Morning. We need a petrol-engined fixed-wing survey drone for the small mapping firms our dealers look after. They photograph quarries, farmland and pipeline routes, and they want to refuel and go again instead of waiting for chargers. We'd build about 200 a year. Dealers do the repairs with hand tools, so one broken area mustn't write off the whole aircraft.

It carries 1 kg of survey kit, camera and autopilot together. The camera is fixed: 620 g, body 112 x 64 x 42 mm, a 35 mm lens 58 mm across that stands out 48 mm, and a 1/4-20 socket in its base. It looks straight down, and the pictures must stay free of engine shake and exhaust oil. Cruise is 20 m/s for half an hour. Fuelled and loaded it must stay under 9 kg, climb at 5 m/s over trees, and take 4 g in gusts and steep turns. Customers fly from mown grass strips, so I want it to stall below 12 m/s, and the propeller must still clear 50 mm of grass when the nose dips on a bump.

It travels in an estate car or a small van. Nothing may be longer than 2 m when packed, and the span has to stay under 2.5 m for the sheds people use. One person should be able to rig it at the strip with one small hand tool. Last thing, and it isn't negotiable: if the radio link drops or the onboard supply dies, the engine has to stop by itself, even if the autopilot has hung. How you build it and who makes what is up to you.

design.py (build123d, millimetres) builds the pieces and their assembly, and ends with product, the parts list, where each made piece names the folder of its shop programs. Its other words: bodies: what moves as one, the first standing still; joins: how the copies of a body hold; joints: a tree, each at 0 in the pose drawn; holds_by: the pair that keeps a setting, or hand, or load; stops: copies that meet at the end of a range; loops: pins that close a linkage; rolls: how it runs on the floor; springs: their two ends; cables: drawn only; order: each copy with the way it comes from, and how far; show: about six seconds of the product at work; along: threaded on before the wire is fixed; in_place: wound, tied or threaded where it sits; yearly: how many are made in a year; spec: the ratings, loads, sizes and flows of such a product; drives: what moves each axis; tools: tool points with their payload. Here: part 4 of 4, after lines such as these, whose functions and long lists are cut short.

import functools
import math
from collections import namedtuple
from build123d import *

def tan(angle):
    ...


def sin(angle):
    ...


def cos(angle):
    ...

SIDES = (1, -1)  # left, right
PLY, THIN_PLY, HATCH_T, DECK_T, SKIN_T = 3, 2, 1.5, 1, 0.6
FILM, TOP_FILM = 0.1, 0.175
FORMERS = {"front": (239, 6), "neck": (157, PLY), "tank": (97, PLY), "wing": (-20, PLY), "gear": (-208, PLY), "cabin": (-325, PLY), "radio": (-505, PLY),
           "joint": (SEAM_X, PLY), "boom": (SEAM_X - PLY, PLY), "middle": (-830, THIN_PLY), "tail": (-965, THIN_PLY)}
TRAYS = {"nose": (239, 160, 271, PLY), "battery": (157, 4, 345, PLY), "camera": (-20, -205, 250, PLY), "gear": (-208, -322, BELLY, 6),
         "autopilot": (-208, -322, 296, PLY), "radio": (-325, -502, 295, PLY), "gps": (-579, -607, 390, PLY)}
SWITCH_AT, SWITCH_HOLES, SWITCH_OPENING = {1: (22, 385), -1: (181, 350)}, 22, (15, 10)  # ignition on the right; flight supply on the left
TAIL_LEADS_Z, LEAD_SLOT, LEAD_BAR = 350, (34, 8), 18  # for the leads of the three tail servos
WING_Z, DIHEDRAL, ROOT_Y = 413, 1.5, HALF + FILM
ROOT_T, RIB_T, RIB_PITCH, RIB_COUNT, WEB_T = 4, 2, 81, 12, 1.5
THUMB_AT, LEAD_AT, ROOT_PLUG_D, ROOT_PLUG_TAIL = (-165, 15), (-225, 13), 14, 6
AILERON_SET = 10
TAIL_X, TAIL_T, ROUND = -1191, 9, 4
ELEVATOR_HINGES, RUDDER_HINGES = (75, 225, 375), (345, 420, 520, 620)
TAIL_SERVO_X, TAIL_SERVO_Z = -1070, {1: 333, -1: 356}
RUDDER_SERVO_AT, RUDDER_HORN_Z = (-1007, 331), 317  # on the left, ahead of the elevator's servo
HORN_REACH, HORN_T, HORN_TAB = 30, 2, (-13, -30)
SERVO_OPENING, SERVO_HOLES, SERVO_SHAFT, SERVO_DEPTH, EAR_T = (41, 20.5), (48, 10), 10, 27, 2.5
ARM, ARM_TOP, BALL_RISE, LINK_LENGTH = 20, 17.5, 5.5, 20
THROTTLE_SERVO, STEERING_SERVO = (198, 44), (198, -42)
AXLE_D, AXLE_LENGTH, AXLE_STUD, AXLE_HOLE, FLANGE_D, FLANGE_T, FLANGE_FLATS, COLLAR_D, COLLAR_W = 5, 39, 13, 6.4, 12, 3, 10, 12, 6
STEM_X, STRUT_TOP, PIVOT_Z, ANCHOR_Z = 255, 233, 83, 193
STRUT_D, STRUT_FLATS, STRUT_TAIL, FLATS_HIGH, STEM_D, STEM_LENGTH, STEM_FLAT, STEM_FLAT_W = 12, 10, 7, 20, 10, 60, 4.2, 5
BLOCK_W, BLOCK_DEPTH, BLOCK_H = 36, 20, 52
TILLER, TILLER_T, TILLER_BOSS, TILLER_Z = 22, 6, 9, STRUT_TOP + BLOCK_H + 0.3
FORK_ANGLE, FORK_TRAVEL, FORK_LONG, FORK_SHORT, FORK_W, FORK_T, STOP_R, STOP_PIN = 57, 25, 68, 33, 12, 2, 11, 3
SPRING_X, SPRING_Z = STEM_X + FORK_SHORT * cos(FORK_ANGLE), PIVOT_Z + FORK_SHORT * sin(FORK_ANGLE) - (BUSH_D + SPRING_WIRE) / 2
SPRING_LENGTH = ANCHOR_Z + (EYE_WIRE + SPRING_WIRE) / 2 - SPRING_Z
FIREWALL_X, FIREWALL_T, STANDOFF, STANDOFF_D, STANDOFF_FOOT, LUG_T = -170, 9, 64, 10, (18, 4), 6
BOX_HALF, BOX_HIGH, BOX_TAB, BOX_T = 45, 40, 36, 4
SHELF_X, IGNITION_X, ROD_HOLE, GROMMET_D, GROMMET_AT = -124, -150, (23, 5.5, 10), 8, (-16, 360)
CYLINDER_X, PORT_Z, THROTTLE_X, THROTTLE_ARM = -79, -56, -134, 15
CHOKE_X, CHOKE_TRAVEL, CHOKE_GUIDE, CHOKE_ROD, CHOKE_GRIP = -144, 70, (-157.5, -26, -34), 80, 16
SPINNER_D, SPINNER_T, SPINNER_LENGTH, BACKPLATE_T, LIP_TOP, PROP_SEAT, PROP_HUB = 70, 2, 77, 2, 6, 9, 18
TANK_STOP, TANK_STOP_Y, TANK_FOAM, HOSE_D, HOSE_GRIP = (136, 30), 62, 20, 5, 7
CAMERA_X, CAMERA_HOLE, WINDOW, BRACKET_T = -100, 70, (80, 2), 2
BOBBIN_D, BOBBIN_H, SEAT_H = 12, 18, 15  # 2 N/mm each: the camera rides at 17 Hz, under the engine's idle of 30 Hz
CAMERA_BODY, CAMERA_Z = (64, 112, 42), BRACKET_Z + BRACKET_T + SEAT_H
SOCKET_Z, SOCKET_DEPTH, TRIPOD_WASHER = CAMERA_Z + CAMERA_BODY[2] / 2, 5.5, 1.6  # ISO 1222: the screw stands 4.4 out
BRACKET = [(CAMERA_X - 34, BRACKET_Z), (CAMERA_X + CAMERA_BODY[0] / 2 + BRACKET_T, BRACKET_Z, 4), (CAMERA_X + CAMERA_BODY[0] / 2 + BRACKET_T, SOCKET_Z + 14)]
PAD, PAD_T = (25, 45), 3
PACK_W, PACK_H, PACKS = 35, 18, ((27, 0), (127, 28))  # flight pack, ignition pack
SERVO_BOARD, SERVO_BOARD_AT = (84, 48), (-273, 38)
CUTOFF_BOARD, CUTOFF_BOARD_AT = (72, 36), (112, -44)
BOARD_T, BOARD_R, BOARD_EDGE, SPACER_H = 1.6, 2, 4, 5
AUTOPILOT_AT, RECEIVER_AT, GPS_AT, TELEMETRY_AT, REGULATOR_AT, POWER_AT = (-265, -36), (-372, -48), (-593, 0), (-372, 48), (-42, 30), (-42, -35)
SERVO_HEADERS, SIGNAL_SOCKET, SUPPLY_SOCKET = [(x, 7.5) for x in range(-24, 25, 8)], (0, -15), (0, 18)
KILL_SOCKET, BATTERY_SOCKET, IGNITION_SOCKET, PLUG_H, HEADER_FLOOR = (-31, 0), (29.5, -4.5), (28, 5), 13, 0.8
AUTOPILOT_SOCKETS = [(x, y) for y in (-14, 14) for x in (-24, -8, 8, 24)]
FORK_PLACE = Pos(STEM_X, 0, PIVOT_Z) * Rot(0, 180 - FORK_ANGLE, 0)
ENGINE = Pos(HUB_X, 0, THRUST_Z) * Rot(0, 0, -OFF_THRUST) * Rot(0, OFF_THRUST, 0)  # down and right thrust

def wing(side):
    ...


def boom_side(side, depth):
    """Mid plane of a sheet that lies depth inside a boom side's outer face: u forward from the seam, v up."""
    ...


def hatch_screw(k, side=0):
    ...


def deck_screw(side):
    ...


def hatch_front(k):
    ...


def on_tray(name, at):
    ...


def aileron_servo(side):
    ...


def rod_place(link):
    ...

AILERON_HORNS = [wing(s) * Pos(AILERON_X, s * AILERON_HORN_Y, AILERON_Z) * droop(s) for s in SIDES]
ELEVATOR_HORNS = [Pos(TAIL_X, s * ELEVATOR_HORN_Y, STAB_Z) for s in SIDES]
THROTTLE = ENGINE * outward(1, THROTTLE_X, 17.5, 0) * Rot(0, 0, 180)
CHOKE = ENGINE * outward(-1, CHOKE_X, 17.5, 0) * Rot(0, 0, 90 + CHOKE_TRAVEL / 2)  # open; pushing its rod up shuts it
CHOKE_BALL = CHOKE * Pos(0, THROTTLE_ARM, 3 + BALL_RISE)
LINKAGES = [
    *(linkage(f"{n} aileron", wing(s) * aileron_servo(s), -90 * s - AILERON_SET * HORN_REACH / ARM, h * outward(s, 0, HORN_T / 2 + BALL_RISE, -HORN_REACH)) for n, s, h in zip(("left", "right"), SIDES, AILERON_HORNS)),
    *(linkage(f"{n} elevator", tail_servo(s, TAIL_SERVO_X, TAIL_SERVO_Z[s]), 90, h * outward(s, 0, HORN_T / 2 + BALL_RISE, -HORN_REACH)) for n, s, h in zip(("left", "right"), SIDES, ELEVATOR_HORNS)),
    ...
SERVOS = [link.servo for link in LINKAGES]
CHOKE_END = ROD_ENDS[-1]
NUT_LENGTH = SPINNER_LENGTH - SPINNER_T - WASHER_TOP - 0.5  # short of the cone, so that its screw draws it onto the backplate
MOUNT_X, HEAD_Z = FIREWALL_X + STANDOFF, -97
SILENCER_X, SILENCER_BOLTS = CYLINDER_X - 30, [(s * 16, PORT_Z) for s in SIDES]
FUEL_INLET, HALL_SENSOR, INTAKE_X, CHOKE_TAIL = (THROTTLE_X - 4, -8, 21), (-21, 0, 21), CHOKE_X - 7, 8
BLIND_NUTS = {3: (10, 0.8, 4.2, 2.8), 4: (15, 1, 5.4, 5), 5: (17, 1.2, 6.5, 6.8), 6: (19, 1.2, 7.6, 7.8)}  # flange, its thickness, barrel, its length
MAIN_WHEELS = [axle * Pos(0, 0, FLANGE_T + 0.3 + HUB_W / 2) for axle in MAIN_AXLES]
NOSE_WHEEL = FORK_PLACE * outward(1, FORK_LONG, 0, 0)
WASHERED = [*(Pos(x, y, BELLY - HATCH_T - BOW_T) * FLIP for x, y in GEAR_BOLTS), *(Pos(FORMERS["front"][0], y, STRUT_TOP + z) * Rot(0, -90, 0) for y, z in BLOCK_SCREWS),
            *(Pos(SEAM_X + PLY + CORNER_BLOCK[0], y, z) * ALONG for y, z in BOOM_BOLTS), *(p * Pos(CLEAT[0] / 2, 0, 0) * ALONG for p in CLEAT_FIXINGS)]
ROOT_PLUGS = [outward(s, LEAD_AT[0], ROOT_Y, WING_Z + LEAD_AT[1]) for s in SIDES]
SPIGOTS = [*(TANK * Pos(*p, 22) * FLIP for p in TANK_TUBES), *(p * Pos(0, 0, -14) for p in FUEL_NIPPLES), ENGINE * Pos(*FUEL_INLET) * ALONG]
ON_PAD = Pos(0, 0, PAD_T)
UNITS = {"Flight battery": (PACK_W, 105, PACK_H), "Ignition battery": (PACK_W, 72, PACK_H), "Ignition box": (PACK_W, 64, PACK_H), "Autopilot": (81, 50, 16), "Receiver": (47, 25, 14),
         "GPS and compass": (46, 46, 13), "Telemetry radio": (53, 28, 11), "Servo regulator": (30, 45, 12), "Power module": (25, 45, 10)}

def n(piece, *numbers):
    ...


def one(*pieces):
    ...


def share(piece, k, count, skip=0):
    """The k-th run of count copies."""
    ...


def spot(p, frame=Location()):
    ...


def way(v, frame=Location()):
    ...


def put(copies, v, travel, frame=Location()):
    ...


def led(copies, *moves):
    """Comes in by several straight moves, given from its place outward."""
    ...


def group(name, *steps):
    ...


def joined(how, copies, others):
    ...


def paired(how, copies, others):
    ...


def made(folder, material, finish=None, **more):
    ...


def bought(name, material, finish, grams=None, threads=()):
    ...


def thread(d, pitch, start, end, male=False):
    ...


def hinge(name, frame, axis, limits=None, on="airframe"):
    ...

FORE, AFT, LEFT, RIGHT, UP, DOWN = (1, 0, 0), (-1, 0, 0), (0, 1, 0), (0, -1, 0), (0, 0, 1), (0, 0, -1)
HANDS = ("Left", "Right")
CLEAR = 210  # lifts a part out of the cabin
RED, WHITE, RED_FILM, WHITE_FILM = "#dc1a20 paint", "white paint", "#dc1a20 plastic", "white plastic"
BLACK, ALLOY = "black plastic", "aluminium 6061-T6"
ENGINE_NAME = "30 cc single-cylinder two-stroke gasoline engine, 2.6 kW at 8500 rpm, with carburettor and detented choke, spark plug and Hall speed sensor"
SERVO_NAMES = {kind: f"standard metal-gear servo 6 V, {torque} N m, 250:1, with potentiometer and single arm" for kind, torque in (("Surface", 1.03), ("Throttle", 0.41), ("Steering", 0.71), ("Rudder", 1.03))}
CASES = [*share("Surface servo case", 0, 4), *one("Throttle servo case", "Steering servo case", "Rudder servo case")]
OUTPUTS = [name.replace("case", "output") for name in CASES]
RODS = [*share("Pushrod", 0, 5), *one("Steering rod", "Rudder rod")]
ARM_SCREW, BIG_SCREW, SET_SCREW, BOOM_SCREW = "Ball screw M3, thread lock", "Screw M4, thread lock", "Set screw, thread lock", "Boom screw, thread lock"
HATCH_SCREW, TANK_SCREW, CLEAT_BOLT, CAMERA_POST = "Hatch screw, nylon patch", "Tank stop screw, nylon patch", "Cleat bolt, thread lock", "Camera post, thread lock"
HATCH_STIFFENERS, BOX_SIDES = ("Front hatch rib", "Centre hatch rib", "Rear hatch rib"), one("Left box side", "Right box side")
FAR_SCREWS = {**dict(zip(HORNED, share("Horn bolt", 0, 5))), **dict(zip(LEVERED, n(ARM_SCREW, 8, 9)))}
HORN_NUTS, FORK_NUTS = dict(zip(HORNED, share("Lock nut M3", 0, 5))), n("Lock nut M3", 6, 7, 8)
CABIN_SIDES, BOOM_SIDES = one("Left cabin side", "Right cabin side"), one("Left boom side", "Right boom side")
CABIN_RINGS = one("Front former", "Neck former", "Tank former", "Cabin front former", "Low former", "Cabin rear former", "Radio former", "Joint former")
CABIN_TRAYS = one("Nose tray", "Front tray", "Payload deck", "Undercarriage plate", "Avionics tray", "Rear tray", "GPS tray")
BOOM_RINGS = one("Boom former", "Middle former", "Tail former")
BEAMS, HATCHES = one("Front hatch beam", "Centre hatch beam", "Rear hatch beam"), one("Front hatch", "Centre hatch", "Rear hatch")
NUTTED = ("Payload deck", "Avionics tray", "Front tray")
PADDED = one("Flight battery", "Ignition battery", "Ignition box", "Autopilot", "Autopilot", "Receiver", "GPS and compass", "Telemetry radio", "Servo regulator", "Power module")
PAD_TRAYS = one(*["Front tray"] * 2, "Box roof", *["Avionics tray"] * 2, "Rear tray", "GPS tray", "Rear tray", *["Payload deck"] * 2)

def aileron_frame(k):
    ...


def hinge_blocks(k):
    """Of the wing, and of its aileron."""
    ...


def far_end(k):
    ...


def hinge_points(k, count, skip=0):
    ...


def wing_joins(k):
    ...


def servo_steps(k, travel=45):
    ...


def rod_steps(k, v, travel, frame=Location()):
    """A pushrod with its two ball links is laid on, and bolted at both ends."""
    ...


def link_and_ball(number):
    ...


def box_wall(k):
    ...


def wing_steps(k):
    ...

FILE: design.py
def hatch_steps(k):
    """The tongue goes under the panel ahead, then the hatch swings down."""
    front = hatch_front(k)
    return [group(HATCHES[k][:-2], [HATCHES[k]], put(n("Hatch tongue", k + 1) + n(HATCH_STIFFENERS[k], 1, 2), DOWN, 15, front)),
            {"put": ["@" + HATCHES[k][:-2]], "turn": {"at": spot((0, 0, 0), front), "axis": way(LEFT), "angle": 5}, "path": [way((-16, 0, 0), front * Rot(0, 5, 0)), way((0, 0, 60))]},
            put(share("Washer M3", k, 2), UP, 10, hatch_screw(k)), put(share(HATCH_SCREW, k, 2), UP, 15, hatch_screw(k))]


def boom_wall(k):
    at = boom_side(SIDES[k], 0)
    return group(f"{HANDS[k]} boom wall", [BOOM_SIDES[k]], put(n("Upper longeron", k + 1) + n("Lower longeron", k + 1) + n("Servo doubler", *((3, 7), (4,))[k]), (0, 0, SIDES[k]), 20, at))


def cabin_wall(k):
    return group(f"{HANDS[k]} cabin wall", [CABIN_SIDES[k]], put(n("Side doubler", k + 1) + n("Switch doubler", k + 1) + share("Cowl block", k, 2) + n("Deck block", k + 1) + n("Cabin longeron", k + 1), (0, -SIDES[k], 0), 30))


def elevator_steps(k):
    forks, tongues = hinge_points(k, 3, 10)
    return [group(f"{HANDS[k]} elevator", n("Elevator frame", k + 1), put(n("Upper elevator film", k + 1), UP, 20), put(n("Lower elevator film", k + 1), DOWN, 20),
                  put(n("Tail horn", k + 1), DOWN, 20), put(forks + tongues, FORE, 30)), put(f"@{HANDS[k]} elevator", AFT, 40)]


def banked(angle):
    return {"left aileron": AILERON_SET + angle, "right aileron": -AILERON_SET - angle}


def bolted(first, frame, travel=20):
    return [put(share("Washer M4", first, 4), UP, 6, frame), put(share(BIG_SCREW, first, 4), UP, travel, frame)]


PLYWOOD = {"Left cabin side": "left_cabin_side", "Right cabin side": "right_cabin_side", "Front former": "front_former", "Neck former": "neck_former", "Tank former": "tank_former",
           "Cabin front former": "wing_former", "Low former": "gear_former", "Cabin rear former": "cabin_former", "Radio former": "radio_former", "Joint former": "joint_former",
           "Nose tray": "nose_tray", "Front tray": "battery_tray", "Payload deck": "camera_deck", "Undercarriage plate": "gear_plate", "Avionics tray": "autopilot_tray", "Rear tray": "radio_tray",
           "Side doubler": "wing_doubler", "Cowl block": "cowl_block", "Deck block": "deck_block", "Front hatch beam": "front_rail", "Centre hatch beam": "centre_rail", "Rear hatch beam": "rear_rail", "Hatch tongue": "hatch_tongue",
           "Firewall": "firewall", "Left box side": "left_box_side", "Right box side": "right_box_side", "Box roof": "box_roof", "Left boom side": "left_boom_side", "Right boom side": "right_boom_side",
           "Boom former": "boom_former", "Middle former": "middle_former", "Tail former": "tail_former", "Servo doubler": "servo_frame", "Switch doubler": "switch_frame", "Root rib": "root_rib", "First rib": "first_rib",
           "Second rib": "second_rib", "Third rib": "third_rib", "Fourth rib": "fourth_rib", "Outer rib": "outer_rib", "Shear web": "shear_web", "Wing servo plate": "wing_servo_plate",
           "Sleeve plug": "sleeve_plug", "Aileron rib": "aileron_rib", "Horn block": "horn_block", "Root pad": "root_pad", "Tank stop": "tank_stop",
           "Box floor": "box_floor", "GPS tray": "gps_tray", "Centre hatch rib": "centre_hatch_rib"}


def cable(d, finish, *corners):
    """A cable along straight runs between corners, with bends of four diameters' radius."""
    corners, through = [Vector(*p) for p in corners], []
    runs = [(b - a).normalized() for a, b in zip(corners, corners[1:])]
    for k, p in enumerate(corners):
        before, after = runs[max(k - 1, 0)], runs[min(k, len(runs) - 1)]
        bend = before.get_angle(after)
        reach = max(4 * d * tan(bend / 2), 1)
        ends = [(p - before * reach, before), (p + after * reach, after)] if bend > 0.2 else [(p, after)]
        through += [["airframe", spot(q), way(v)] for q, v in ends]
    return {"d": d, "finish": finish, "through": through}


def loom(d, colours, across, *corners):
    """Cores side by side; they lie along across at the start, and are never twisted."""
    corners = [Vector(*p) for p in corners]
    runs = [(b - a).normalized() for a, b in zip(corners, corners[1:])]
    side, shifts = Vector(*across), []
    for before, after in zip(runs[:1] + runs, runs + runs[-1:]):
        mitre = (before + after).normalized()
        shifts.append(side - before * (side.dot(mitre) / before.dot(mitre)))
        side -= mitre * (2 * side.dot(mitre))
    return [cable(d, colour, *[tuple(p + shift * (d + 0.1) * (k - (len(colours) - 1) / 2)) for p, shift in zip(corners, shifts)]) for k, colour in enumerate(colours)]


def within(frame, *points):
    return [tuple((frame * Pos(*p)).position) for p in points]


def riser(socket, z):
    """Out of an upright socket, up to the height z."""
    return [socket, (*socket[:2], z)]


def servo_outlet(k):
    """The last run of a lead, into the end of the servo's case."""
    return within(SERVOS[k], *[(SERVO_OPENING[0] / 2 - SERVO_SHAFT - 0.25 + run, 0, 5 - SERVO_DEPTH) for run in (10, 0)])


def servo_lead(k, header, z, *corners):
    """From a plug on the servo board."""
    return loom(1.2, THREE_CORES, LEFT, *riser(PLUGS[header], z), *corners, *servo_outlet(k))


def aileron_lead(k):
    """One lead stays in the cabin and one in the wing."""
    s, (x, z), y = SIDES[k], LEAD_AT, aileron_servo(1).position.Y
    cabin = within(ROOT_PLUGS[k], (0, 0, -36), (0, 0, -2 * PLY - FILM - ROOT_PLUG_TAIL))
    panel = within(ROOT_PLUGS[k], (0, 0, ROOT_T + ROOT_PLUG_TAIL), (0, 0, 34)) + within(wing(s), (x - 11, s * 75, z), (x - 11, s * (y - 20), z - 1))
    return loom(1.2, THREE_CORES, LEFT, *riser(PLUGS[3 + k], 362 + 6 * k), *cabin) + loom(1.2, THREE_CORES, FORE, *panel, *servo_outlet(k))


def elevator_lead(k):
    s, y = SIDES[k], -SIDES[k] * 12
    return servo_lead(2 + k, 1 + k, 349 + 7 * k, *[(x, y, TAIL_LEADS_Z) for x in (FORMERS["radio"][0] + 20, FORMERS["tail"][0] - 10)], *[(TAIL_SERVO_X + x, y, TAIL_SERVO_Z[s]) for x in (45, -19)])


def rudder_lead():
    """Between the elevators' leads, and round behind its servo."""
    x, z = RUDDER_SERVO_AT
    return servo_lead(6, 0, 342, *[(u, 0, TAIL_LEADS_Z) for u in (FORMERS["radio"][0] + 20, FORMERS["tail"][0] - 10)], *[(x + u, -5, z) for u in (8, -19)])


PLUGS = within(on_tray("autopilot", SERVO_BOARD_AT), *[(*p, SPACER_H + BOARD_T + PLUG_H) for p in SERVO_HEADERS])
SIGNAL_IN, SUPPLY_IN = within(on_tray("autopilot", SERVO_BOARD_AT), *[(*p, SPACER_H + BOARD_T) for p in (SIGNAL_SOCKET, SUPPLY_SOCKET)])
CUTOFF = within(on_tray("battery", CUTOFF_BOARD_AT), *[(*p, SPACER_H + BOARD_T) for p in (KILL_SOCKET, BATTERY_SOCKET, IGNITION_SOCKET)])
PORTS = within(on_tray("autopilot", AUTOPILOT_AT) * ON_PAD, *[(*p, UNITS["Autopilot"][2] - 0.8) for p in AUTOPILOT_SOCKETS])
FEED, FILL, VENT, FILLER, BREATHER, CARBURETTOR = (within(p, (0, 0, HOSE_GRIP))[0] for p in SPIGOTS)
PACK_TOP, SWITCH_Y, MODULE_X, MODULE_Z = sum(TRAYS["battery"][2:]) + PAD_T + PACK_H, ROOT_Y - 15, POWER_AT[0], sum(TRAYS["camera"][2:]) + PAD_T + 5
(FLIGHT_X, FLIGHT_Z), (SWITCH_X, SWITCH_Z) = SWITCH_AT.values()
BOX_Z, GPS_Z, PLUG_CAP = BOX_HIGH + PLY + PAD_T + 11, sum(TRAYS["gps"][2:]) + PAD_T + 6, (CYLINDER_X - 6 - 20 * sin(55), 0, HEAD_Z + 4 - 20 * cos(55))
SIGNALS = (BLACK, *[WHITE_FILM] * 7, BLACK)
TWO_CORES, THREE_CORES, HOSE = ("#b01818 plastic", BLACK), ("#e08020 plastic", "#b01818 plastic", "#4a2c18 plastic"), "#e0c020 plastic"
FOUR_CORES, SIX_CORES = (("#b01818 plastic", *[WHITE_FILM] * count, BLACK) for count in (2, 4))
#   7.4 V, 10 A: flight battery - left switch - power module (fuse, current sensor) - servo regulator, twin 16 AWG
#   6 V, 10 A: servo regulator - servo board - seven servos, 1.3 A each at stall, 22 AWG; each servo holds its own driver and potentiometer
#   5.3 V, 3 A: power module (six cores: supply doubled, volts, amps) - autopilot - receiver (three: serial channels), GPS and compass (six: TX, RX, SDA, SCL), telemetry radio (four: TX, RX);
#     the camera has its own cell and a trigger lead
#   7.4 V, 0.6 A: ignition battery - right switch - cut-off board (1.1 A resettable fuse) - ignition box, in the cowl - spark plug and Hall sensor
# Autopilot outputs, through the servo board: 1 rudder, 2 and 3 elevators, 4 and 5 ailerons, 6 throttle, 7 steering
# Stop: the receiver's channel 8 goes straight to the cut-off board, which feeds the ignition only while pulses longer than 1.5 ms keep coming.
#   The pilot's stop switch, a lost link, a broken lead or a dead flight battery opens it within 0.2 s, whatever the autopilot does
CABLES = [
    *loom(2.2, TWO_CORES, LEFT, *riser((PACKS[0][0], 45, PACK_TOP - 0.8), FLIGHT_Z), (FLIGHT_X + 5, SWITCH_Y, FLIGHT_Z)),
    *loom(2.2, TWO_CORES, UP, (FLIGHT_X - 5, SWITCH_Y, FLIGHT_Z), (FLIGHT_X - 5, 30, FLIGHT_Z), (*POWER_AT, FLIGHT_Z), (*POWER_AT, MODULE_Z + 4.2)),
    *loom(2.2, TWO_CORES, FORE, (MODULE_X, POWER_AT[1] + 22.5, MODULE_Z), (MODULE_X, REGULATOR_AT[1] - 22.5, MODULE_Z)),
    *loom(2.2, TWO_CORES, FORE, (MODULE_X, REGULATOR_AT[1] + 22.5, MODULE_Z), (MODULE_X, 67, MODULE_Z), (-200, 67, 340), *riser(SUPPLY_IN, 340)[::-1]),
    *loom(0.8, SIX_CORES, UP, (MODULE_X, POWER_AT[1] - 22.5, MODULE_Z), (MODULE_X, -67, MODULE_Z), (-200, -67, 332), *riser(PORTS[3], 332)[::-1]),
    *loom(0.8, SIGNALS, FORE, *riser(PORTS[5], 330), *riser(SIGNAL_IN, 330)[::-1]),
    *loom(1.2, THREE_CORES, LEFT, *riser((RECEIVER_AT[0] + 17, RECEIVER_AT[1] + 4, 314.2), 330), *riser(PORTS[0], 330)[::-1]),
    *loom(0.8, SIX_CORES, LEFT, *[(GPS_AT[0] + x, 0, GPS_Z) for x in (23, 40)], (-520, 0, 375), *riser(PORTS[4], 375)[::-1]),
    *loom(0.8, FOUR_CORES, LEFT, *riser((TELEMETRY_AT[0] + 20, TELEMETRY_AT[1], 311.2), 340), (-325, 8, 340), *riser(PORTS[6], 340)[::-1]),
    *loom(1.2, TWO_CORES, LEFT, *riser(PORTS[7], 342), *riser((CAMERA_X - 15, -22, CAMERA_Z + CAMERA_BODY[2]), 342)[::-1]),
    *rudder_lead(), *elevator_lead(0), *elevator_lead(1), *aileron_lead(0), *aileron_lead(1),
    *servo_lead(4, 5, 333, (-185, 52, 333), (-185, 52, 241), (0, 52, 241), (120, THROTTLE_SERVO[1], 252)),
    *servo_lead(5, 6, 327, (-180, -52, 327), (-180, -52, 241), (50, -52, 241), (90, STEERING_SERVO[1], 252)),
    *loom(1.2, TWO_CORES, LEFT, *riser((RECEIVER_AT[0] + 17, RECEIVER_AT[1] - 6, 314.2), 345), (-215, -54, 345), (-185, -63, 345), (-65, -63, 345), (-32, -48, 378), *riser(CUTOFF[0], 378)[::-1]),
    *loom(1.5, TWO_CORES, LEFT, *riser((PACKS[1][0], PACKS[1][1] - 22, PACK_TOP - 0.8), 380), (SWITCH_X - 5, -22, 380), (SWITCH_X - 5, -22, SWITCH_Z), (SWITCH_X - 5, -SWITCH_Y, SWITCH_Z)),
    *loom(1.5, TWO_CORES, FORE, (SWITCH_X + 5, -SWITCH_Y, SWITCH_Z), *riser((SWITCH_X + 5, CUTOFF[1][1], SWITCH_Z), 378), *riser(CUTOFF[1], 378)[::-1]),
    *loom(1.5, TWO_CORES, FORE, *riser(CUTOFF[2], 372), (200, -36, 372), *[(x, *GROMMET_AT) for x in (228, 260)], *within(ENGINE, (IGNITION_X - PACK_W / 2, -22, BOX_Z))),
    cable(4, "steel", *within(ENGINE, (-157, 32, BOX_Z), (-157, 57, BOX_Z), (-157, 57, -40), (-160, 0, PLUG_CAP[2]), PLUG_CAP)),
    *loom(1.2, THREE_CORES, LEFT, *within(ENGINE, (IGNITION_X + PACK_W / 2, 18, BOX_Z), (-115, 18, BOX_Z), (-60, 0, 36), (HALL_SENSOR[0], 0, 31), HALL_SENSOR)),
    # Fuel: feed, fill and vent, in petrol-proof hose 3 x 5
    cable(HOSE_D, HOSE, FEED, (200, *FEED[1:]), *within(ENGINE, (FIREWALL_X - 20, *FUEL_INLET[1:])), CARBURETTOR),
    cable(HOSE_D, HOSE, FILL, (203, *FILL[1:]), (FILLER[0], FILL[1], FILLER[2]), FILLER),
    cable(HOSE_D, HOSE, VENT, (203, *VENT[1:]), *[(x, VENT[1], BREATHER[2]) for x in (203, BREATHER[0])], BREATHER),
]
product = {
    "name": "Gasoline fixed-wing survey drone",
    "yearly": 200,
    # The engine box, the formers, trays and sides round the tank, and the floor are coated against petrol
    "pieces": {
        **{name: made(folder, "plywood") for name, folder in PLYWOOD.items()},
        **{name: made(name.lower().replace(" ", "_"), "plywood", RED) for name in ("Nose deck", "Front hatch", "Centre hatch", "Rear hatch", "Boom deck", "Stabiliser frame", "Fin frame", "Rudder frame",
                                                                                   "Left upper sheeting", "Right upper sheeting", "Left lower sheeting", "Right lower sheeting")},
        **{f"{hand} wing nose skin": made(f"{hand.lower()}_nose_skin", "plywood", RED) for hand in HANDS},
        **{name: made(name.lower().replace(" ", "_"), "plywood", WHITE) for name in ("Cabin floor", "Boom floor", "Elevator frame")},
        "Wing tip plate": made("tip_plate", "plywood", WHITE),
        **{name: made(name.lower().replace(" ", "_"), "spruce") for name in ("Upper longeron", "Lower longeron", "Cabin longeron", "Upper spar cap", "Lower spar cap", "Front hatch rib", "Rear hatch rib", "Hinge block")},
        **{name: made(name.lower().replace(" ", "_"), "beech") for name in ("Box cleat", "Cabin corner block", "Boom corner block")},
        **{name: made(name.lower().replace(" ", "_"), "spruce", WHITE) for name in ("Left rear spar", "Right rear spar", "Aileron spar", "Trailing edge", "Tail post")},
        "Locating dowel": made("wing_pin", "beech"),
        **{name: made(name.lower().replace(" wing", "").replace(" ", "_"), "PET", WHITE_FILM) for name in (
            "Left cabin film", "Right cabin film", "Left boom film", "Right boom film", "Left upper wing film", "Right upper wing film", "Left lower wing film", "Right lower wing film",
            "Aileron film", "Upper elevator film", "Lower elevator film")},
        **{name: made(name.lower().replace(" ", "_"), "PET", RED_FILM) for name in ("Upper stabiliser film", "Lower stabiliser film", "Fin film", "Left rudder film", "Right rudder film")},
        **{name: made(name.lower().replace(" ", "_"), "phenolic laminate", "#8a5a2b plastic") for name in ("Fuselage sleeve", "Wing sleeve")},
        "Aileron horn": made("aileron_horn", "phenolic laminate", BLACK),
        "Cowl packer": made("cowl_packer", "phenolic laminate", "#8a5a2b plastic"),
        "Tail horn": made("tail_horn", "phenolic laminate", BLACK),
        "Horn backing plate": made("backing_plate", "phenolic laminate", "#a9a6a0 plastic"),
        "Cowl": made("cowl", "PA6", RED),
        "Undercarriage bow": made("gear_bow", "aluminium 7075-T6", "aluminium"),
        "Main axle": made("main_axle", "alloy steel 42CrMo4", "zinc steel", threads=[thread(6, 1, (0, 0, -2), (0, 0, -AXLE_STUD), True)]),
        "Wheel collar": made("wheel_collar", "stainless steel 303"),
        "Steering bearing block": made("steering_block", "acetal (POM)", BLACK),
        "Nose strut": made("nose_strut", "aluminium 7075-T6", "aluminium"),
        "Steering arm": made("steering_arm", ALLOY, "aluminium"),
        "Left fork arm": made("left_fork_arm", "structural steel S355", "zinc steel"),
        "Right fork arm": made("right_fork_arm", "structural steel S355", "zinc steel"),
        "Fork bush": made("pivot_bush", "stainless steel 303"),
        "Nose axle": made("nose_axle", "stainless steel 303"),
        "Fork spring": made("fork_spring", "spring steel", "blackened steel"),
        "Engine stand-off": made("engine_standoff", ALLOY, "aluminium"),
        "Spinner backplate": made("spinner_backplate", ALLOY, "aluminium"),
        "Spinner cone": made("spinner_cone", "aluminium 3003-H14", "polished aluminium"),
        "Pushrod": made("pushrod", "stainless steel 304"),
        "Steering rod": made("steering_rod", "stainless steel 304"),
        "Rudder rod": made("rudder_rod", "stainless steel 304"),
        "Choke rod": made("choke_rod", "stainless steel 304"),
        "Camera bracket": made("camera_bracket", "aluminium 5052-H32", "aluminium"),
        "Foam pad": made("foam_pad", "foam", "dark grey plastic"),
        **{name: made(name.lower().replace(" ", "_"), "foam", WHITE_FILM) for name in ("Tank foam", "Tank collar", "Neck foam")},
        "Servo board": made("servo_board", "FR4", "green plastic"),
        "Ignition cut-off board": made("cutoff_board", "FR4", "green plastic"),

        "Engine case": bought(ENGINE_NAME, "aluminium A380", "aluminium", 650, [thread(5, 0.8, (SILENCER_X, y, z), (SILENCER_X + 12, y, z)) for y, z in SILENCER_BOLTS]),
        "Crankshaft": bought(ENGINE_NAME, "alloy steel 42CrMo4", "steel", 255, [thread(10, 1, (0, 0, 41), (0, 0, PROP_SEAT + PROP_HUB), True)]),
        **{name: bought(ENGINE_NAME, "stainless steel 304", "steel", 5, [thread(3, 0.5, (0, THROTTLE_ARM, 3), (0, THROTTLE_ARM, 0))]) for name in ("Throttle lever", "Choke lever")},
        "Choke guide": bought("screw eye 2.9 x 8 with a 4.4 mm eye", "steel C45", "zinc steel", None, [thread(2.9, -1.1, (0, 0, 0), (0, 0, -8), True)]),
        "Silencer": bought("rear silencer for a 30 cc two-stroke", ALLOY, "aluminium", 110),
        "Exhaust deflector": bought("fluorocarbon exhaust deflector for a 12 mm outlet", "rubber FKM", "black rubber"),
        "Deflector clip": bought("spring clip for 16 mm hose", "spring steel", "zinc steel"),
        "Grommet": bought("push-in grommet for an 8 mm hole, bore 5", "rubber NBR", "black rubber"),
        "Propeller": bought("two-blade propeller 18 x 8, right-handed", "PA6-GF30", BLACK, 130),
        "Drive washer": bought("propeller washer 30 x 10.2 x 3", ALLOY, "aluminium"),
        "Adapter nut": bought("spinner adapter nut M10 x 1 with M4 post", "steel C45", "zinc steel", None, [thread(10, 1, (0, 0, 0), (0, 0, 13)), thread(4, 0.7, (0, 0, NUT_LENGTH), (0, 0, NUT_LENGTH - 14))]),
        "Fuel tank": bought("gasoline tank 500 ml with stopper, three tubes and filter clunk", "HDPE", "#e8e8dc plastic", 70),
        "Fuel nipple": bought("flanged fuel nipple for 3 mm hose", "PA6", BLACK),
        "Filler plug": bought("push-in plug with a waisted grip, for a 3 mm fuel nipple", "rubber NBR", "black rubber"),
        "Hose clip": bought("spring clip for 5 mm fuel hose", "spring steel", "zinc steel"),
        "Servo plug": bought("Molex KK 254 crimp housing, 3 ways, polarised, with locking ramp", "PA6", WHITE_FILM),
        "Wing root socket": bought("self-mating servo socket, 3 ways, keyed, 14 mm", "PA6-GF30", BLACK, 2),
        "Wing root plug": bought("self-mating servo plug, 3 ways, keyed, 14 mm", "PA6-GF30", BLACK, 2),
        "Fork stop pin": bought("slotted spring pin ISO 8752 3 x 14", "stainless spring steel 301", "steel"),
        **{f"{kind} servo case": bought(name, "PA6-GF30", BLACK, 43) for kind, name in SERVO_NAMES.items()},
        **{f"{kind} servo output": bought(name, ALLOY, "blackened steel", 6, [thread(3, 0.5, (ARM, 0, ARM_TOP), (ARM, 0, ARM_TOP - 3))]) for kind, name in SERVO_NAMES.items()},
        "Ball link": bought("ball link M3 with a 7 mm ball", "PA6-GF30", BLACK, None, [thread(3, 0.5, (LINK_LENGTH, 0, 0), (8, 0, 0))]),
        "Link ball": bought("ball link M3 with a 7 mm ball", "brass C360", "brass"),
        "Hinge fork": bought("pinned hinge point 4.5 x 44", "PA6", WHITE_FILM),
        "Hinge tongue": bought("pinned hinge point 4.5 x 44", "PA6", WHITE_FILM),
        "Main wheel hub": bought("model aircraft wheel 95 mm, bore 5.1", "PA6", "#77797c plastic", 18),
        "Main tyre": bought("model aircraft wheel 95 mm, bore 5.1", "rubber", "black rubber", 52),
        "Nose wheel hub": bought("model aircraft wheel 90 mm, bore 5.1", "PA6", "#66675f plastic", 20),
        "Nose tyre": bought("model aircraft wheel 90 mm, bore 5.1", "rubber", "black rubber", 40),
        "Spring anchor, thread lock": bought("eye screw M4 x 12 with collar, grade 8.8", "alloy steel 42CrMo4", "blackened steel", None, [thread(4, 0.7, (0, 0, 0), (0, 0, -STRUT_D), True)]),
        "Wing tube": bought("carbon fibre tube 25 x 22 x 800", "carbon fibre", BLACK, 135),
        "Thumb screw": bought("nylon thumb screw M6 x 16", "PA6", WHITE_FILM, None, [thread(6, 1, (0, 0, 0), (0, 0, -16), True)]),
        **{f"Blind nut M{d}": bought(f"pronged T-nut M{d} x {BLIND_NUTS[d][1] + BLIND_NUTS[d][3]:g}", "steel DC01", "zinc steel", None, [thread(d, pitch, (0, 0, -BLIND_NUTS[d][1]), (0, 0, BLIND_NUTS[d][3]))]) for d, pitch in ((3, 0.5), (4, 0.7), (5, 0.8), (6, 1))},
        "Flight battery": bought("LiPo battery 7.4 V 3 Ah with protection and thermistor", "PVC", "#2850a0 plastic", 165),
        "Ignition battery": bought("LiPo battery 7.4 V 1.5 Ah with protection and thermistor", "PVC", "#2850a0 plastic", 90),
        "Ignition box": bought("capacitor-discharge ignition 6 to 8.4 V 4 W", ALLOY, "aluminium", 115),
        "Autopilot": bought("autopilot flight controller 5.3 V 1 W with gyros, accelerometers and barometer", "ABS", BLACK, 60),
        "Receiver": bought("2.4 GHz receiver, 8 channels and serial output, two aerials, 5 V 0.4 W", "ABS", "#e07820 plastic", 16),
        "GPS and compass": bought("GPS receiver with compass 5 V 0.3 W", "ABS", BLACK, 32),
        "Telemetry radio": bought("telemetry radio with whip aerial 5 V 0.5 W", "ABS", "dark grey plastic", 25),
        "Servo regulator": bought("switching regulator 6 V 10 A", ALLOY, "#2850a0 paint", 36),
        "Power module": bought("autopilot power module 5.3 V 3 A with current sensor and fuse", "PVC", BLACK, 22),
        "Slide switch": bought("slide switch 12 V 10 A", "PA6", BLACK, 14),
        "Board spacer": bought("nylon spacer 6 x 3.2 x 5", "PA6", WHITE_FILM),
        "Strap": bought("hook-and-loop strap 20 mm", "fabric", "black fabric", 3),
        "Rubber damper": bought("silicone gel vibration mount 12 x 18, M3, 2 N/mm", "silicone", "black rubber", 4, [thread(3, 0.5, (0, 0, 0), (0, 0, -6), True), thread(3, 0.5, (0, 0, BOBBIN_H), (0, 0, BOBBIN_H - 5))]),
        CAMERA_POST: bought("hexagon spacer M3 x 15, male and female", ALLOY, "aluminium", None, [thread(3, 0.5, (0, 0, 0), (0, 0, -6), True)]),
        "Camera window": bought("optical glass window 80 x 2, anti-reflection coated", "glass", "clear", 25),
        "Survey camera": bought("24 MP mapping camera with 35 mm lens and its own cell", "PC", BLACK, 620, [thread(6.35, 1.27, (CAMERA_BODY[0] / 2, 0, SOCKET_Z - CAMERA_Z), (CAMERA_BODY[0] / 2 - SOCKET_DEPTH, 0, SOCKET_Z - CAMERA_Z))]),
        "Tripod screw": bought("tripod thumb screw 1/4-20 x 8", "stainless steel 304", "steel", None, [thread(6.35, 1.27, (0, 0, 0), (0, 0, -8), True)]),
        **{name: {"bought": size, "finish": "stainless steel"} for name, size in {
            "Washer M3": "ISO7089 M3", "Washer M4": "ISO7089 M4", "Washer M6": "ISO7089 M6", HATCH_SCREW: "ISO7380 M3x8", TANK_SCREW: "ISO7380 M3x8", BOOM_SCREW: "ISO4762 M4x30", "Board screw, thread lock": "ISO7380 M3x10", BIG_SCREW: "ISO4762 M4x16", "Tapping screw": "TAPPING 2.9x13", "Small tapping screw": "TAPPING 2.2x9.5",
            ARM_SCREW: "ISO4762 M3x12", "Horn bolt": "ISO4762 M3x16", "Lock nut M3": "ISO10511 M3", "Lock nut M6": "ISO7040 M6",
            "Jam nut M3": "ISO4035 M3", SET_SCREW: "ISO4026 M3x4",
            "Fork bolt": "ISO7380 M3x20", "Axle bolt": "ISO4762 M3x40", "Engine bolt, thread lock": "ISO4762 M5x80",
            "Silencer bolt, thread lock": "ISO4762 M5x40", "Spinner screw, thread lock": "ISO7380 M4x12", CLEAT_BOLT: "ISO4762 M4x20"}.items()},
    },
    "bodies": {
        "airframe": CABIN_SIDES,
        "propeller": one("Crankshaft", "Spinner backplate", "Propeller", "Drive washer", "Adapter nut", "Spinner cone", "Spinner screw, thread lock"),
        **{LINKAGES[k].name: [f"{name}-{k + 1}" for name in ("Aileron spar", "Trailing edge", "Aileron horn", "Horn backing plate")] + aileron_frame(k) + hinge_blocks(k)[1] + share("Aileron film", k, 2) + hinge_points(k, 5)[1] + far_end(k) for k in (0, 1)},
        **{LINKAGES[k + 2].name: [f"{name}-{k + 1}" for name in ("Elevator frame", "Upper elevator film", "Lower elevator film", "Tail horn")] + hinge_points(k, 3, 10)[1] + far_end(k + 2) for k in (0, 1)},
        "rudder": one("Rudder frame", "Left rudder film", "Right rudder film") + n("Tail horn", 3) + hinge_points(0, 4, 16)[1] + far_end(6),
        "throttle": ["Throttle lever-1", *far_end(4)],
        "choke": ["Choke lever-1", "Link ball-15", *n(ARM_SCREW, 10)],
        "choke rod": ["Choke rod-1", "Ball link-15", "Jam nut M3-15"],
        "steering": [*one("Nose strut", "Steering arm", "Fork stop pin", "Spring anchor, thread lock", "Fork spring"), *n(SET_SCREW, 3), *far_end(5)],
        "nose fork": [*one("Left fork arm", "Right fork arm", "Nose axle", "Axle bolt"), *n("Fork bush", 1, 2), *n("Fork bolt", 1, 2), *FORK_NUTS],
        "nose wheel": one("Nose wheel hub", "Nose tyre"),
        **{f"{hand.lower()} wheel": n("Main wheel hub", k + 1) + n("Main tyre", k + 1) for k, hand in enumerate(HANDS)},
        **{f"{link.name} servo": [OUTPUTS[k], f"Link ball-{2 * k + 1}", *n(ARM_SCREW, k + 1)] for k, link in enumerate(LINKAGES)},
        **{f"{link.name} rod": [RODS[k], *share("Ball link", k, 2), *share("Jam nut M3", k, 2)] for k, link in enumerate(LINKAGES)},
    },
    # "glue" on film is its iron-on backing, on foam pads double-sided tape, on the camera's window silicone; "press" on T-nuts is their prongs; "tie" is a hook-and-loop strap
    "joins": [
        *joined("glue", CABIN_RINGS + CABIN_TRAYS + BEAMS + one("Fuselage sleeve", "Cabin floor"), CABIN_SIDES), *joined("glue", one("Nose tray"), CABIN_RINGS[:2]),
        *joined("glue", one("Cabin floor"), CABIN_RINGS[:6] + one("Undercarriage plate")),
        *paired("glue", n("Side doubler", 1, 2), CABIN_SIDES), *joined("glue", n("Side doubler", 1, 2), one("Fuselage sleeve")), *paired("glue", one("Left cabin film", "Right cabin film"), CABIN_SIDES),
        *[j for k in (0, 1) for j in joined("glue", share("Cowl block", k, 2) + n("Deck block", k + 1), [CABIN_SIDES[k]])], *paired("glue", n("Hatch tongue", 1, 2, 3), HATCHES),
        *[j for k in range(3) for j in joined("press", share("Blind nut M3", k, 2), [BEAMS[k]])], *[j for k, tray in enumerate(NUTTED) for j in joined("press", share("Blind nut M3", k, 4, 6), one(tray))],
        *joined("press", share("Blind nut M4", 0, 4), one("Undercarriage plate")), *paired("press", share("Blind nut M4", 1, 4), share("Boom corner block", 0, 4)),
        *joined("press", share("Blind nut M4", 2, 4), one("Front former")), *joined("press", share("Blind nut M5", 0, 4), one("Firewall")),
        *joined("glue", BOX_SIDES + one("Box roof", "Box floor"), one("Firewall", "Front former")), *joined("glue", BOX_SIDES, one("Box roof", "Box floor")),
        *paired("glue", n("Box cleat", 1, 2), BOX_SIDES), *joined("glue", n("Box cleat", 1, 2), one("Front former")), *paired("press", n("Grommet", 1, 2), one("Firewall", "Front former")),
        *[j for k in (0, 1) for j in joined("glue", share("Cabin corner block", k, 2), [CABIN_SIDES[k], "Joint former-1"]) + joined("glue", share("Boom corner block", k, 2), [BOOM_SIDES[k], "Boom former-1"])],
        *paired("glue", n("Cabin longeron", 1, 2), CABIN_SIDES), *paired("glue", n("Wing root socket", 1, 2), n("Side doubler", 1, 2)), ["Camera window-1", "Cabin floor-1", "glue"],
        *[j for k in range(3) for j in joined("glue", n(HATCH_STIFFENERS[k], 1, 2), [HATCHES[k]])],
        *joined("glue", BOOM_RINGS + one("Tail post", "Boom deck", "Boom floor"), BOOM_SIDES), *paired("glue", one("Left boom film", "Right boom film"), BOOM_SIDES),
        *[j for name in ("Upper longeron", "Lower longeron") for j in paired("glue", n(name, 1, 2), BOOM_SIDES)],
        *paired("glue", share("Servo doubler", 0, 7), n("Wing servo plate", 1, 2) + BOOM_SIDES + one("Nose tray", "Nose tray", "Left boom side")), *paired("glue", n("Switch doubler", 1, 2), CABIN_SIDES),
        *joined("glue", n("Upper longeron", 1, 2), one("Boom deck")), *joined("glue", n("Lower longeron", 1, 2), one("Boom floor")),
        *joined("glue", one("Stabiliser frame"), [*BOOM_SIDES, *one("Tail post", "Fin frame"), *n("Upper stabiliser film", 1, 2), *n("Lower stabiliser film", 1, 2), *share("Hinge fork", 0, 6, 10)]),
        *joined("glue", one("Fin frame"), [*n("Fin film", 1, 2), "Boom deck-1", *n("Hinge fork", 18, 19, 20)]), ["Hinge fork-17", "Tail post-1", "glue"],
        *[j for k in (0, 1) for j in joined("glue", n("Elevator frame", k + 1), [f"{name}-{k + 1}" for name in ("Upper elevator film", "Lower elevator film", "Tail horn")] + hinge_points(k, 3, 10)[1])],
        *joined("glue", one("Rudder frame"), one("Left rudder film", "Right rudder film") + n("Tail horn", 3) + hinge_points(0, 4, 16)[1]),
        *wing_joins(0), *wing_joins(1),
        ["Deflector clip-1", "Exhaust deflector-1", "clamp"], ["Exhaust deflector-1", "Silencer-1", "clamp"], *[j for k, hand in enumerate(HANDS) for j in joined("glue", share("Cowl packer", k, 2), one(f"{hand} cabin film"))],
        ["Fork stop pin-1", "Nose strut-1", "press"], *paired("glue", one("Tank foam", "Tank collar", "Neck foam"), one("Tank stop", "Tank former", "Neck former")), *joined("press", n("Blind nut M3", 19, 20), one("Cabin front former")),
        ["Filler plug-1", "Fuel nipple-1", "press"], *paired("clamp", share("Hose clip", 0, 6), [*["Fuel tank-1"] * 3, *n("Fuel nipple", 1, 2), "Engine case-1"]),
        *joined("glue", n("Fuel nipple", 1, 2), one("Right cabin side")),
        *paired("glue", share("Foam pad", 0, 10), PAD_TRAYS), *paired("glue", share("Foam pad", 0, 10)[3:], PADDED[3:]), *paired("tie", n("Strap", 1, 2, 3), PADDED), *paired("tie", n("Strap", 1, 2, 3), PAD_TRAYS),
    ],

    "joints": [
        hinge("propeller", ENGINE, FORE),
        *[hinge(LINKAGES[k].name, AILERON_HORNS[k], LEFT, (s * AILERON_SET - 20, s * AILERON_SET + 20)) for k, s in enumerate(SIDES)],
        *[hinge(LINKAGES[k + 2].name, ELEVATOR_HORNS[k], LEFT, (-25, 25)) for k in (0, 1)],
        hinge("rudder", Pos(TAIL_X, 0, RUDDER_HINGES[1]), UP, (-30, 30)),
        hinge("throttle", THROTTLE, UP, (-37.5, 37.5)),
        {**hinge("choke", CHOKE, UP, (-CHOKE_TRAVEL, 0)), "holds_by": one("Choke lever", "Engine case")},
        {**hinge("choke rod", CHOKE_BALL, UP, on="choke"), "type": "ball"},
        hinge("steering", Pos(STEM_X, 0, STRUT_TOP + BLOCK_H / 2), UP, (-25, 25)),
        hinge("nose fork", FORK_PLACE, LEFT, (0, FORK_TRAVEL), "steering"),
        hinge("nose wheel", NOSE_WHEEL, UP, on="nose fork"),
        *[hinge(f"{hand.lower()} wheel", MAIN_WHEELS[k], (0, 0, SIDES[k])) for k, hand in enumerate(HANDS)],
        *[hinge(f"{link.name} servo", link.servo * Pos(0, 0, 7), UP) for link in LINKAGES],
        *[{**hinge(f"{link.name} rod", link.near, UP, on=f"{link.name} servo"), "type": "ball"} for link in LINKAGES],
    ],
    "loops": [*[{"between": [f"{link.name} rod", link.name], "type": "ball", "at": spot((0, 0, 0), link.far), "axis": way(UP, link.far)} for link in LINKAGES],
              {"between": ["choke rod", "airframe"], "type": "slot", "at": spot(CHOKE_GUIDE, ENGINE), "axis": way(UP, CHOKE), "along": way(FORE, CHOKE_END)}],
    "stops": [*[{"joint": "nose fork", "at": at, "between": ["Left fork arm-1", "Fork stop pin-1"]} for at in (0, FORK_TRAVEL)],
              *[{"joint": "choke", "at": at, "between": one("Choke lever", "Engine case")} for at in (-CHOKE_TRAVEL, 0)]],
    "springs": [{"copy": "Fork spring-1", "from": ["steering", spot((SPRING_X, 0, SPRING_Z + SPRING_LENGTH))], "to": ["nose fork", spot((SPRING_X, 0, SPRING_Z))]}],
    "drives": [
        {"joint": "propeller", "by": one("Engine case", "Crankshaft"), "rated": 2.9, "peak": 3.2, "speed": 8500 * 6},
        *[{"joint": link.name, "by": [CASES[k], OUTPUTS[k]], "rated": round(torque * reach / ARM, 2), "peak": round(torque * reach / ARM, 2), "speed": round(speed * ARM / reach)}
          for k, (link, (torque, speed, reach)) in enumerate(zip(LINKAGES, [(1.03, 315, HORN_REACH)] * 4 + [(0.41, 430, THROTTLE_ARM), (0.71, 430, TILLER), (1.03, 315, HORN_REACH)]))],
    ],
    "tools": [{"on": "Camera bracket-1", "at": spot((BRACKET[-1][0] - 1, 0, SOCKET_Z + 6)), "payload_kg": 1}],
    "rolls": {"along": [1, 0, 0], "wheels": [["left wheel", "Main tyre-1"], ["right wheel", "Main tyre-2"], ["nose wheel", "Nose tyre-1"]]},
    "cables": CABLES,
    "order": [
        cabin_wall(0), cabin_wall(1),
        group("front former", one("Front former"), put(share("Blind nut M4", 2, 4), AFT, 10), put("Grommet-2", FORE, 10), put("Steering bearing block-1", FORE, 20), *bolted(1, WASHERED[4])),
        group("neck former", one("Neck former"), put("Neck foam-1", AFT, 10)), group("tank former", one("Tank former"), put("Tank collar-1", AFT, 15)),
        group("joint former", one("Joint former"), put(share("Cabin corner block", 0, 4), FORE, 15)), group("floor", one("Cabin floor"), put("Camera window-1", UP, 10)),
        group("cabin front former", one("Cabin front former"), put(n("Blind nut M3", 19, 20), FORE, 10)),
        group("undercarriage plate", one("Undercarriage plate"), put(share("Blind nut M4", 0, 4), UP, 10)),
        *[group(tray, one(tray), put(share("Blind nut M3", k, 4, 6), DOWN, 10)) for k, tray in enumerate(NUTTED)],
        group("Nose tray", one("Nose tray"), put(n("Servo doubler", 5, 6), DOWN, 10)),
        *[group(BEAMS[k][:-2], [BEAMS[k]], put(share("Blind nut M3", k, 2), DOWN, 10, hatch_screw(k))) for k in range(3)],
        box_wall(0), box_wall(1),
        group("engine box", one("Firewall"), put(share("Blind nut M5", 0, 4), AFT, 15, ENGINE), put("Grommet-1", FORE, 15, ENGINE),
              put("@Left box wall", LEFT, 20, ENGINE), put("@Right box wall", RIGHT, 20, ENGINE), put("Box roof-1", UP, 20, ENGINE), put("Box floor-1", DOWN, 20, ENGINE)),
        {"put": ["@Left cabin wall"]}, *[put(f"@{name} former", RIGHT, 170) for name in ("front", "neck", "tank", "cabin front", "joint")], put(CABIN_RINGS[4:7] + one("GPS tray"), RIGHT, 170),
        *[put("@" + tray, RIGHT, 170) for tray in ("Nose tray", *NUTTED)], put("Rear tray-1", RIGHT, 170),
        put("@undercarriage plate", RIGHT, 170), put("@Right cabin wall", RIGHT, 40), put("Fuselage sleeve-1", RIGHT, 170),
        *[put("@" + BEAMS[k][:-2], UP, 30, hatch_screw(k)) for k in range(3)], put("@floor", DOWN, 50), put("Left cabin film-1", LEFT, 40), put("Right cabin film-1", RIGHT, 40),
        *[led(n("Wing root socket", k + 1), (0, -15 * s, 0), (0, 0, 70)) for k, s in enumerate(SIDES)],
        put("Nose strut-1", DOWN, 80), put("Steering arm-1", UP, 40), put(n(SET_SCREW, 3), LEFT, 20), put("Fork stop pin-1", LEFT, 20), put("Spring anchor, thread lock-1", FORE, 35),
        put("Fork bush-1", LEFT, 20), put("Left fork arm-1", LEFT, 20), put(["Fork bush-2", "Nose axle-1"], RIGHT, 40), put(one("Nose wheel hub", "Nose tyre"), RIGHT, 40), put("Fork spring-1", RIGHT, 30),
        put("Right fork arm-1", RIGHT, 30), put([*n("Fork bolt", 1, 2), "Axle bolt-1"], RIGHT, 50), put(FORK_NUTS, LEFT, 15),
        *servo_steps(4, CLEAR), *servo_steps(5, CLEAR), *rod_steps(5, FORE, 90),
        led("Fuel tank-1", (-197, 0, 0), (0, 0, 46), (-302.5, 0, 0), (0, 0, CLEAR)), group("tank stop", one("Tank stop"), put("Tank foam-1", FORE, 10)), led("@tank stop", (-30, 0, 0), (0, 0, 30), (-110, 0, 0), (0, 0, CLEAR)),
        led(n(TANK_SCREW, 1, 2), (-30, 0, 0), (0, 0, 30), (-110, 0, 0), (0, 0, CLEAR)), put(n("Fuel nipple", 1, 2), RIGHT, 20), put("Filler plug-1", RIGHT, 15),
        put(link_and_ball(9), UP, CLEAR), put(n(ARM_SCREW, 5), UP, CLEAR), put("@engine box", FORE, 100, ENGINE), put(share("Washer M4", 3, 4), FORE, 60), put(share(CLEAT_BOLT, 0, 4), FORE, 60),
        group("throttle rod", [RODS[4]], put("Jam nut M3-10", UP, 20, rod_place(LINKAGES[4])), put(link_and_ball(10), UP, 20, rod_place(LINKAGES[4]))),
        put("Jam nut M3-9", UP, CLEAR), put("@throttle rod", UP, 130, rod_place(LINKAGES[4])),
        group("engine", one("Engine case", "Crankshaft", "Throttle lever", "Choke lever"), put("Silencer-1", AFT, 30, ENGINE), put(n("Silencer bolt, thread lock", 1, 2), AFT, 50, ENGINE),
              put(link_and_ball(15), UP, 15, CHOKE_BALL), put(n(ARM_SCREW, 10), UP, 20, CHOKE_BALL), put("Hose clip-6", DOWN, 25, SPIGOTS[5])),
        put(share("Engine stand-off", 0, 4), FORE, 60, ENGINE), put("Choke guide-1", FORE, 70, ENGINE), put("@engine", FORE, 100, ENGINE), put(share("Engine bolt, thread lock", 0, 4), FORE, 90, ENGINE), put(FAR_SCREWS[4], UP, 30, LINKAGES[4].far),
        led("Jam nut M3-15", (0, 14, 0), (0, 0, -90)), put("Choke rod-1", FORE, 90, CHOKE_END),
        *[put(n("Hose clip", k), DOWN, 10, SPIGOTS[k - 1]) for k in (1, 2, 3, 5)], led("Hose clip-4", (0, 64, 0), (0, 0, CLEAR)),
        put("Nose deck-1", UP, 30), put(n("Small tapping screw", 33, 34), UP, 15, deck_screw(0)),
        put("Undercarriage bow-1", DOWN, 40), *bolted(0, WASHERED[0]),
        *[step for k, s in enumerate(SIDES) for step in (put(n("Main axle", k + 1), (0, s, 0), 20), put(n("Lock nut M6", k + 1), (0, -s, 0), 15), put(n("Main wheel hub", k + 1) + n("Main tyre", k + 1), (0, s, 0), 50),
                                                         put(n("Wheel collar", k + 1), (0, s, 0), 15), put(n(SET_SCREW, k + 1), FORE, 10))],
        boom_wall(0), boom_wall(1),
        group("boom former", one("Boom former"), put(share("Boom corner block", 0, 4), AFT, 15), put(share("Blind nut M4", 1, 4), AFT, 10)),
        group("stabiliser", one("Stabiliser frame"), put(n("Upper stabiliser film", 1, 2), UP, 20), put(n("Lower stabiliser film", 1, 2), DOWN, 20)),
        group("fin", one("Fin frame"), put("Fin film-1", LEFT, 20), put("Fin film-2", RIGHT, 20)),
        group("rudder", one("Rudder frame"), put("Left rudder film-1", LEFT, 20), put("Right rudder film-1", RIGHT, 20), put("Tail horn-3", LEFT, 20),
              put([name for half in hinge_points(0, 4, 16) for name in half], FORE, 30)),
        group("boom", ["@Left boom wall"], put("@boom former", RIGHT, 130), put([*BOOM_RINGS[1:], "Tail post-1"], RIGHT, 130), put("@Right boom wall", RIGHT, 60), put("Boom deck-1", UP, 40), put("Boom floor-1", DOWN, 50),
              put("Left boom film-1", LEFT, 60), put("Right boom film-1", RIGHT, 60), put("@stabiliser", UP, 50), put("@fin", UP, 40), *elevator_steps(0), *elevator_steps(1), put("@rudder", AFT, 110),
              *[step for k, s in ((2, 1), (3, -1), (6, 1)) for step in servo_steps(k) + rod_steps(k, (0, s, -0.3), 60)]),
        put("@boom", AFT, 40), *[led(copies, (50, 0, 0), (0, 0, CLEAR)) for copies in (share("Washer M4", 2, 4), share(BOOM_SCREW, 0, 4))],
        put(n("Foam pad", 1, 2, 3, 6, 7, 8), UP, CLEAR), put(PADDED[:3] + PADDED[5:8], UP, CLEAR), {"put": n("Strap", 1, 2, 3), "in_place": "tied"},
        *[led(copies, (0, 0, 40), (60, 0, 0), (0, 0, CLEAR)) for copies in (n("Foam pad", 4, 5), "Autopilot-1")],
        *[led(copies, (0, 0, 40), (-20, 0, 0), (0, 0, CLEAR)) for copies in (n("Foam pad", 9, 10), PADDED[8:])],
        put(share("Board spacer", 0, 8), UP, CLEAR), led("Servo board-1", (0, 0, 40), (60, 0, 0), (0, 0, CLEAR)), put("Ignition cut-off board-1", UP, CLEAR), put(share("Board screw, thread lock", 0, 8), UP, CLEAR),
        led(share("Servo plug", 0, 7), (0, 0, 40), (60, 0, 0), (0, 0, CLEAR)),
        *[step for k, s in enumerate(SIDES) for step in (put(n("Slide switch", k + 1), (0, s, 0), 25), put(share("Small tapping screw", k, 2, 28), (0, s, 0), 15))],
        put(share("Rubber damper", 0, 4), UP, CLEAR), led("Camera bracket-1", (0, 0, 45), (-70, 0, 0), (0, 0, CLEAR)), put(share(CAMERA_POST, 0, 4), UP, CLEAR),
        led("Survey camera-1", (0, 0, 70), (-70, 0, 0), (0, 0, CLEAR)), *[led(name, (15, 0, 0), (0, 0, CLEAR)) for name in one("Washer M6", "Tripod screw")],
        put(share("Cowl packer", 0, 2), LEFT, 20), put(share("Cowl packer", 1, 2), RIGHT, 20), put("Cowl-1", FORE, 320),
        *[put(share(name, k, 2, skip), (0, s, 0), 20) for k, s in enumerate(SIDES) for name, skip in (("Washer M3", 6), ("Tapping screw", 0))],
        group("deflector", one("Exhaust deflector"), put("Deflector clip-1", UP, 15, ENGINE)), put("@deflector", DOWN, 30, ENGINE),
        *[put(name, FORE, 90, ENGINE) for name in one("Spinner backplate", "Propeller", "Drive washer", "Adapter nut", "Spinner cone", "Spinner screw, thread lock")],
        *wing_steps(0), *wing_steps(1), put("Wing tube-1", LEFT, 500), put("@Left wing", LEFT, 340), put("@Right wing", RIGHT, 340), put("Thumb screw-1", RIGHT, 25), put("Thumb screw-2", LEFT, 25),
        *hatch_steps(0), *hatch_steps(1), *hatch_steps(2),
    ],
    "show": [
        {"move": {**banked(20), "rudder": 30, "steering": -25}, "seconds": 0.8},
        {"move": {**banked(-20), "rudder": -30, "steering": 25, "left elevator": -25, "right elevator": -25}, "seconds": 1},
        {"move": {**banked(0), "rudder": 0, "steering": 0, "left elevator": 0, "right elevator": 0, "throttle": -37.5, "propeller": 360}, "seconds": 0.8},
        {"move": {"throttle": 37.5, "propeller": 1800, "roll": 250}, "seconds": 1.4, "steady": True},
        {"move": {"propeller": 4680, "roll": 900, "left elevator": 20, "right elevator": 20}, "seconds": 2, "steady": True},
    ],
    "spec": {"grams": 7400, "volts": 7.4, "watts": 12, "run_hours": 0.5, "rpm": 8500, "use": "outdoor"},
}
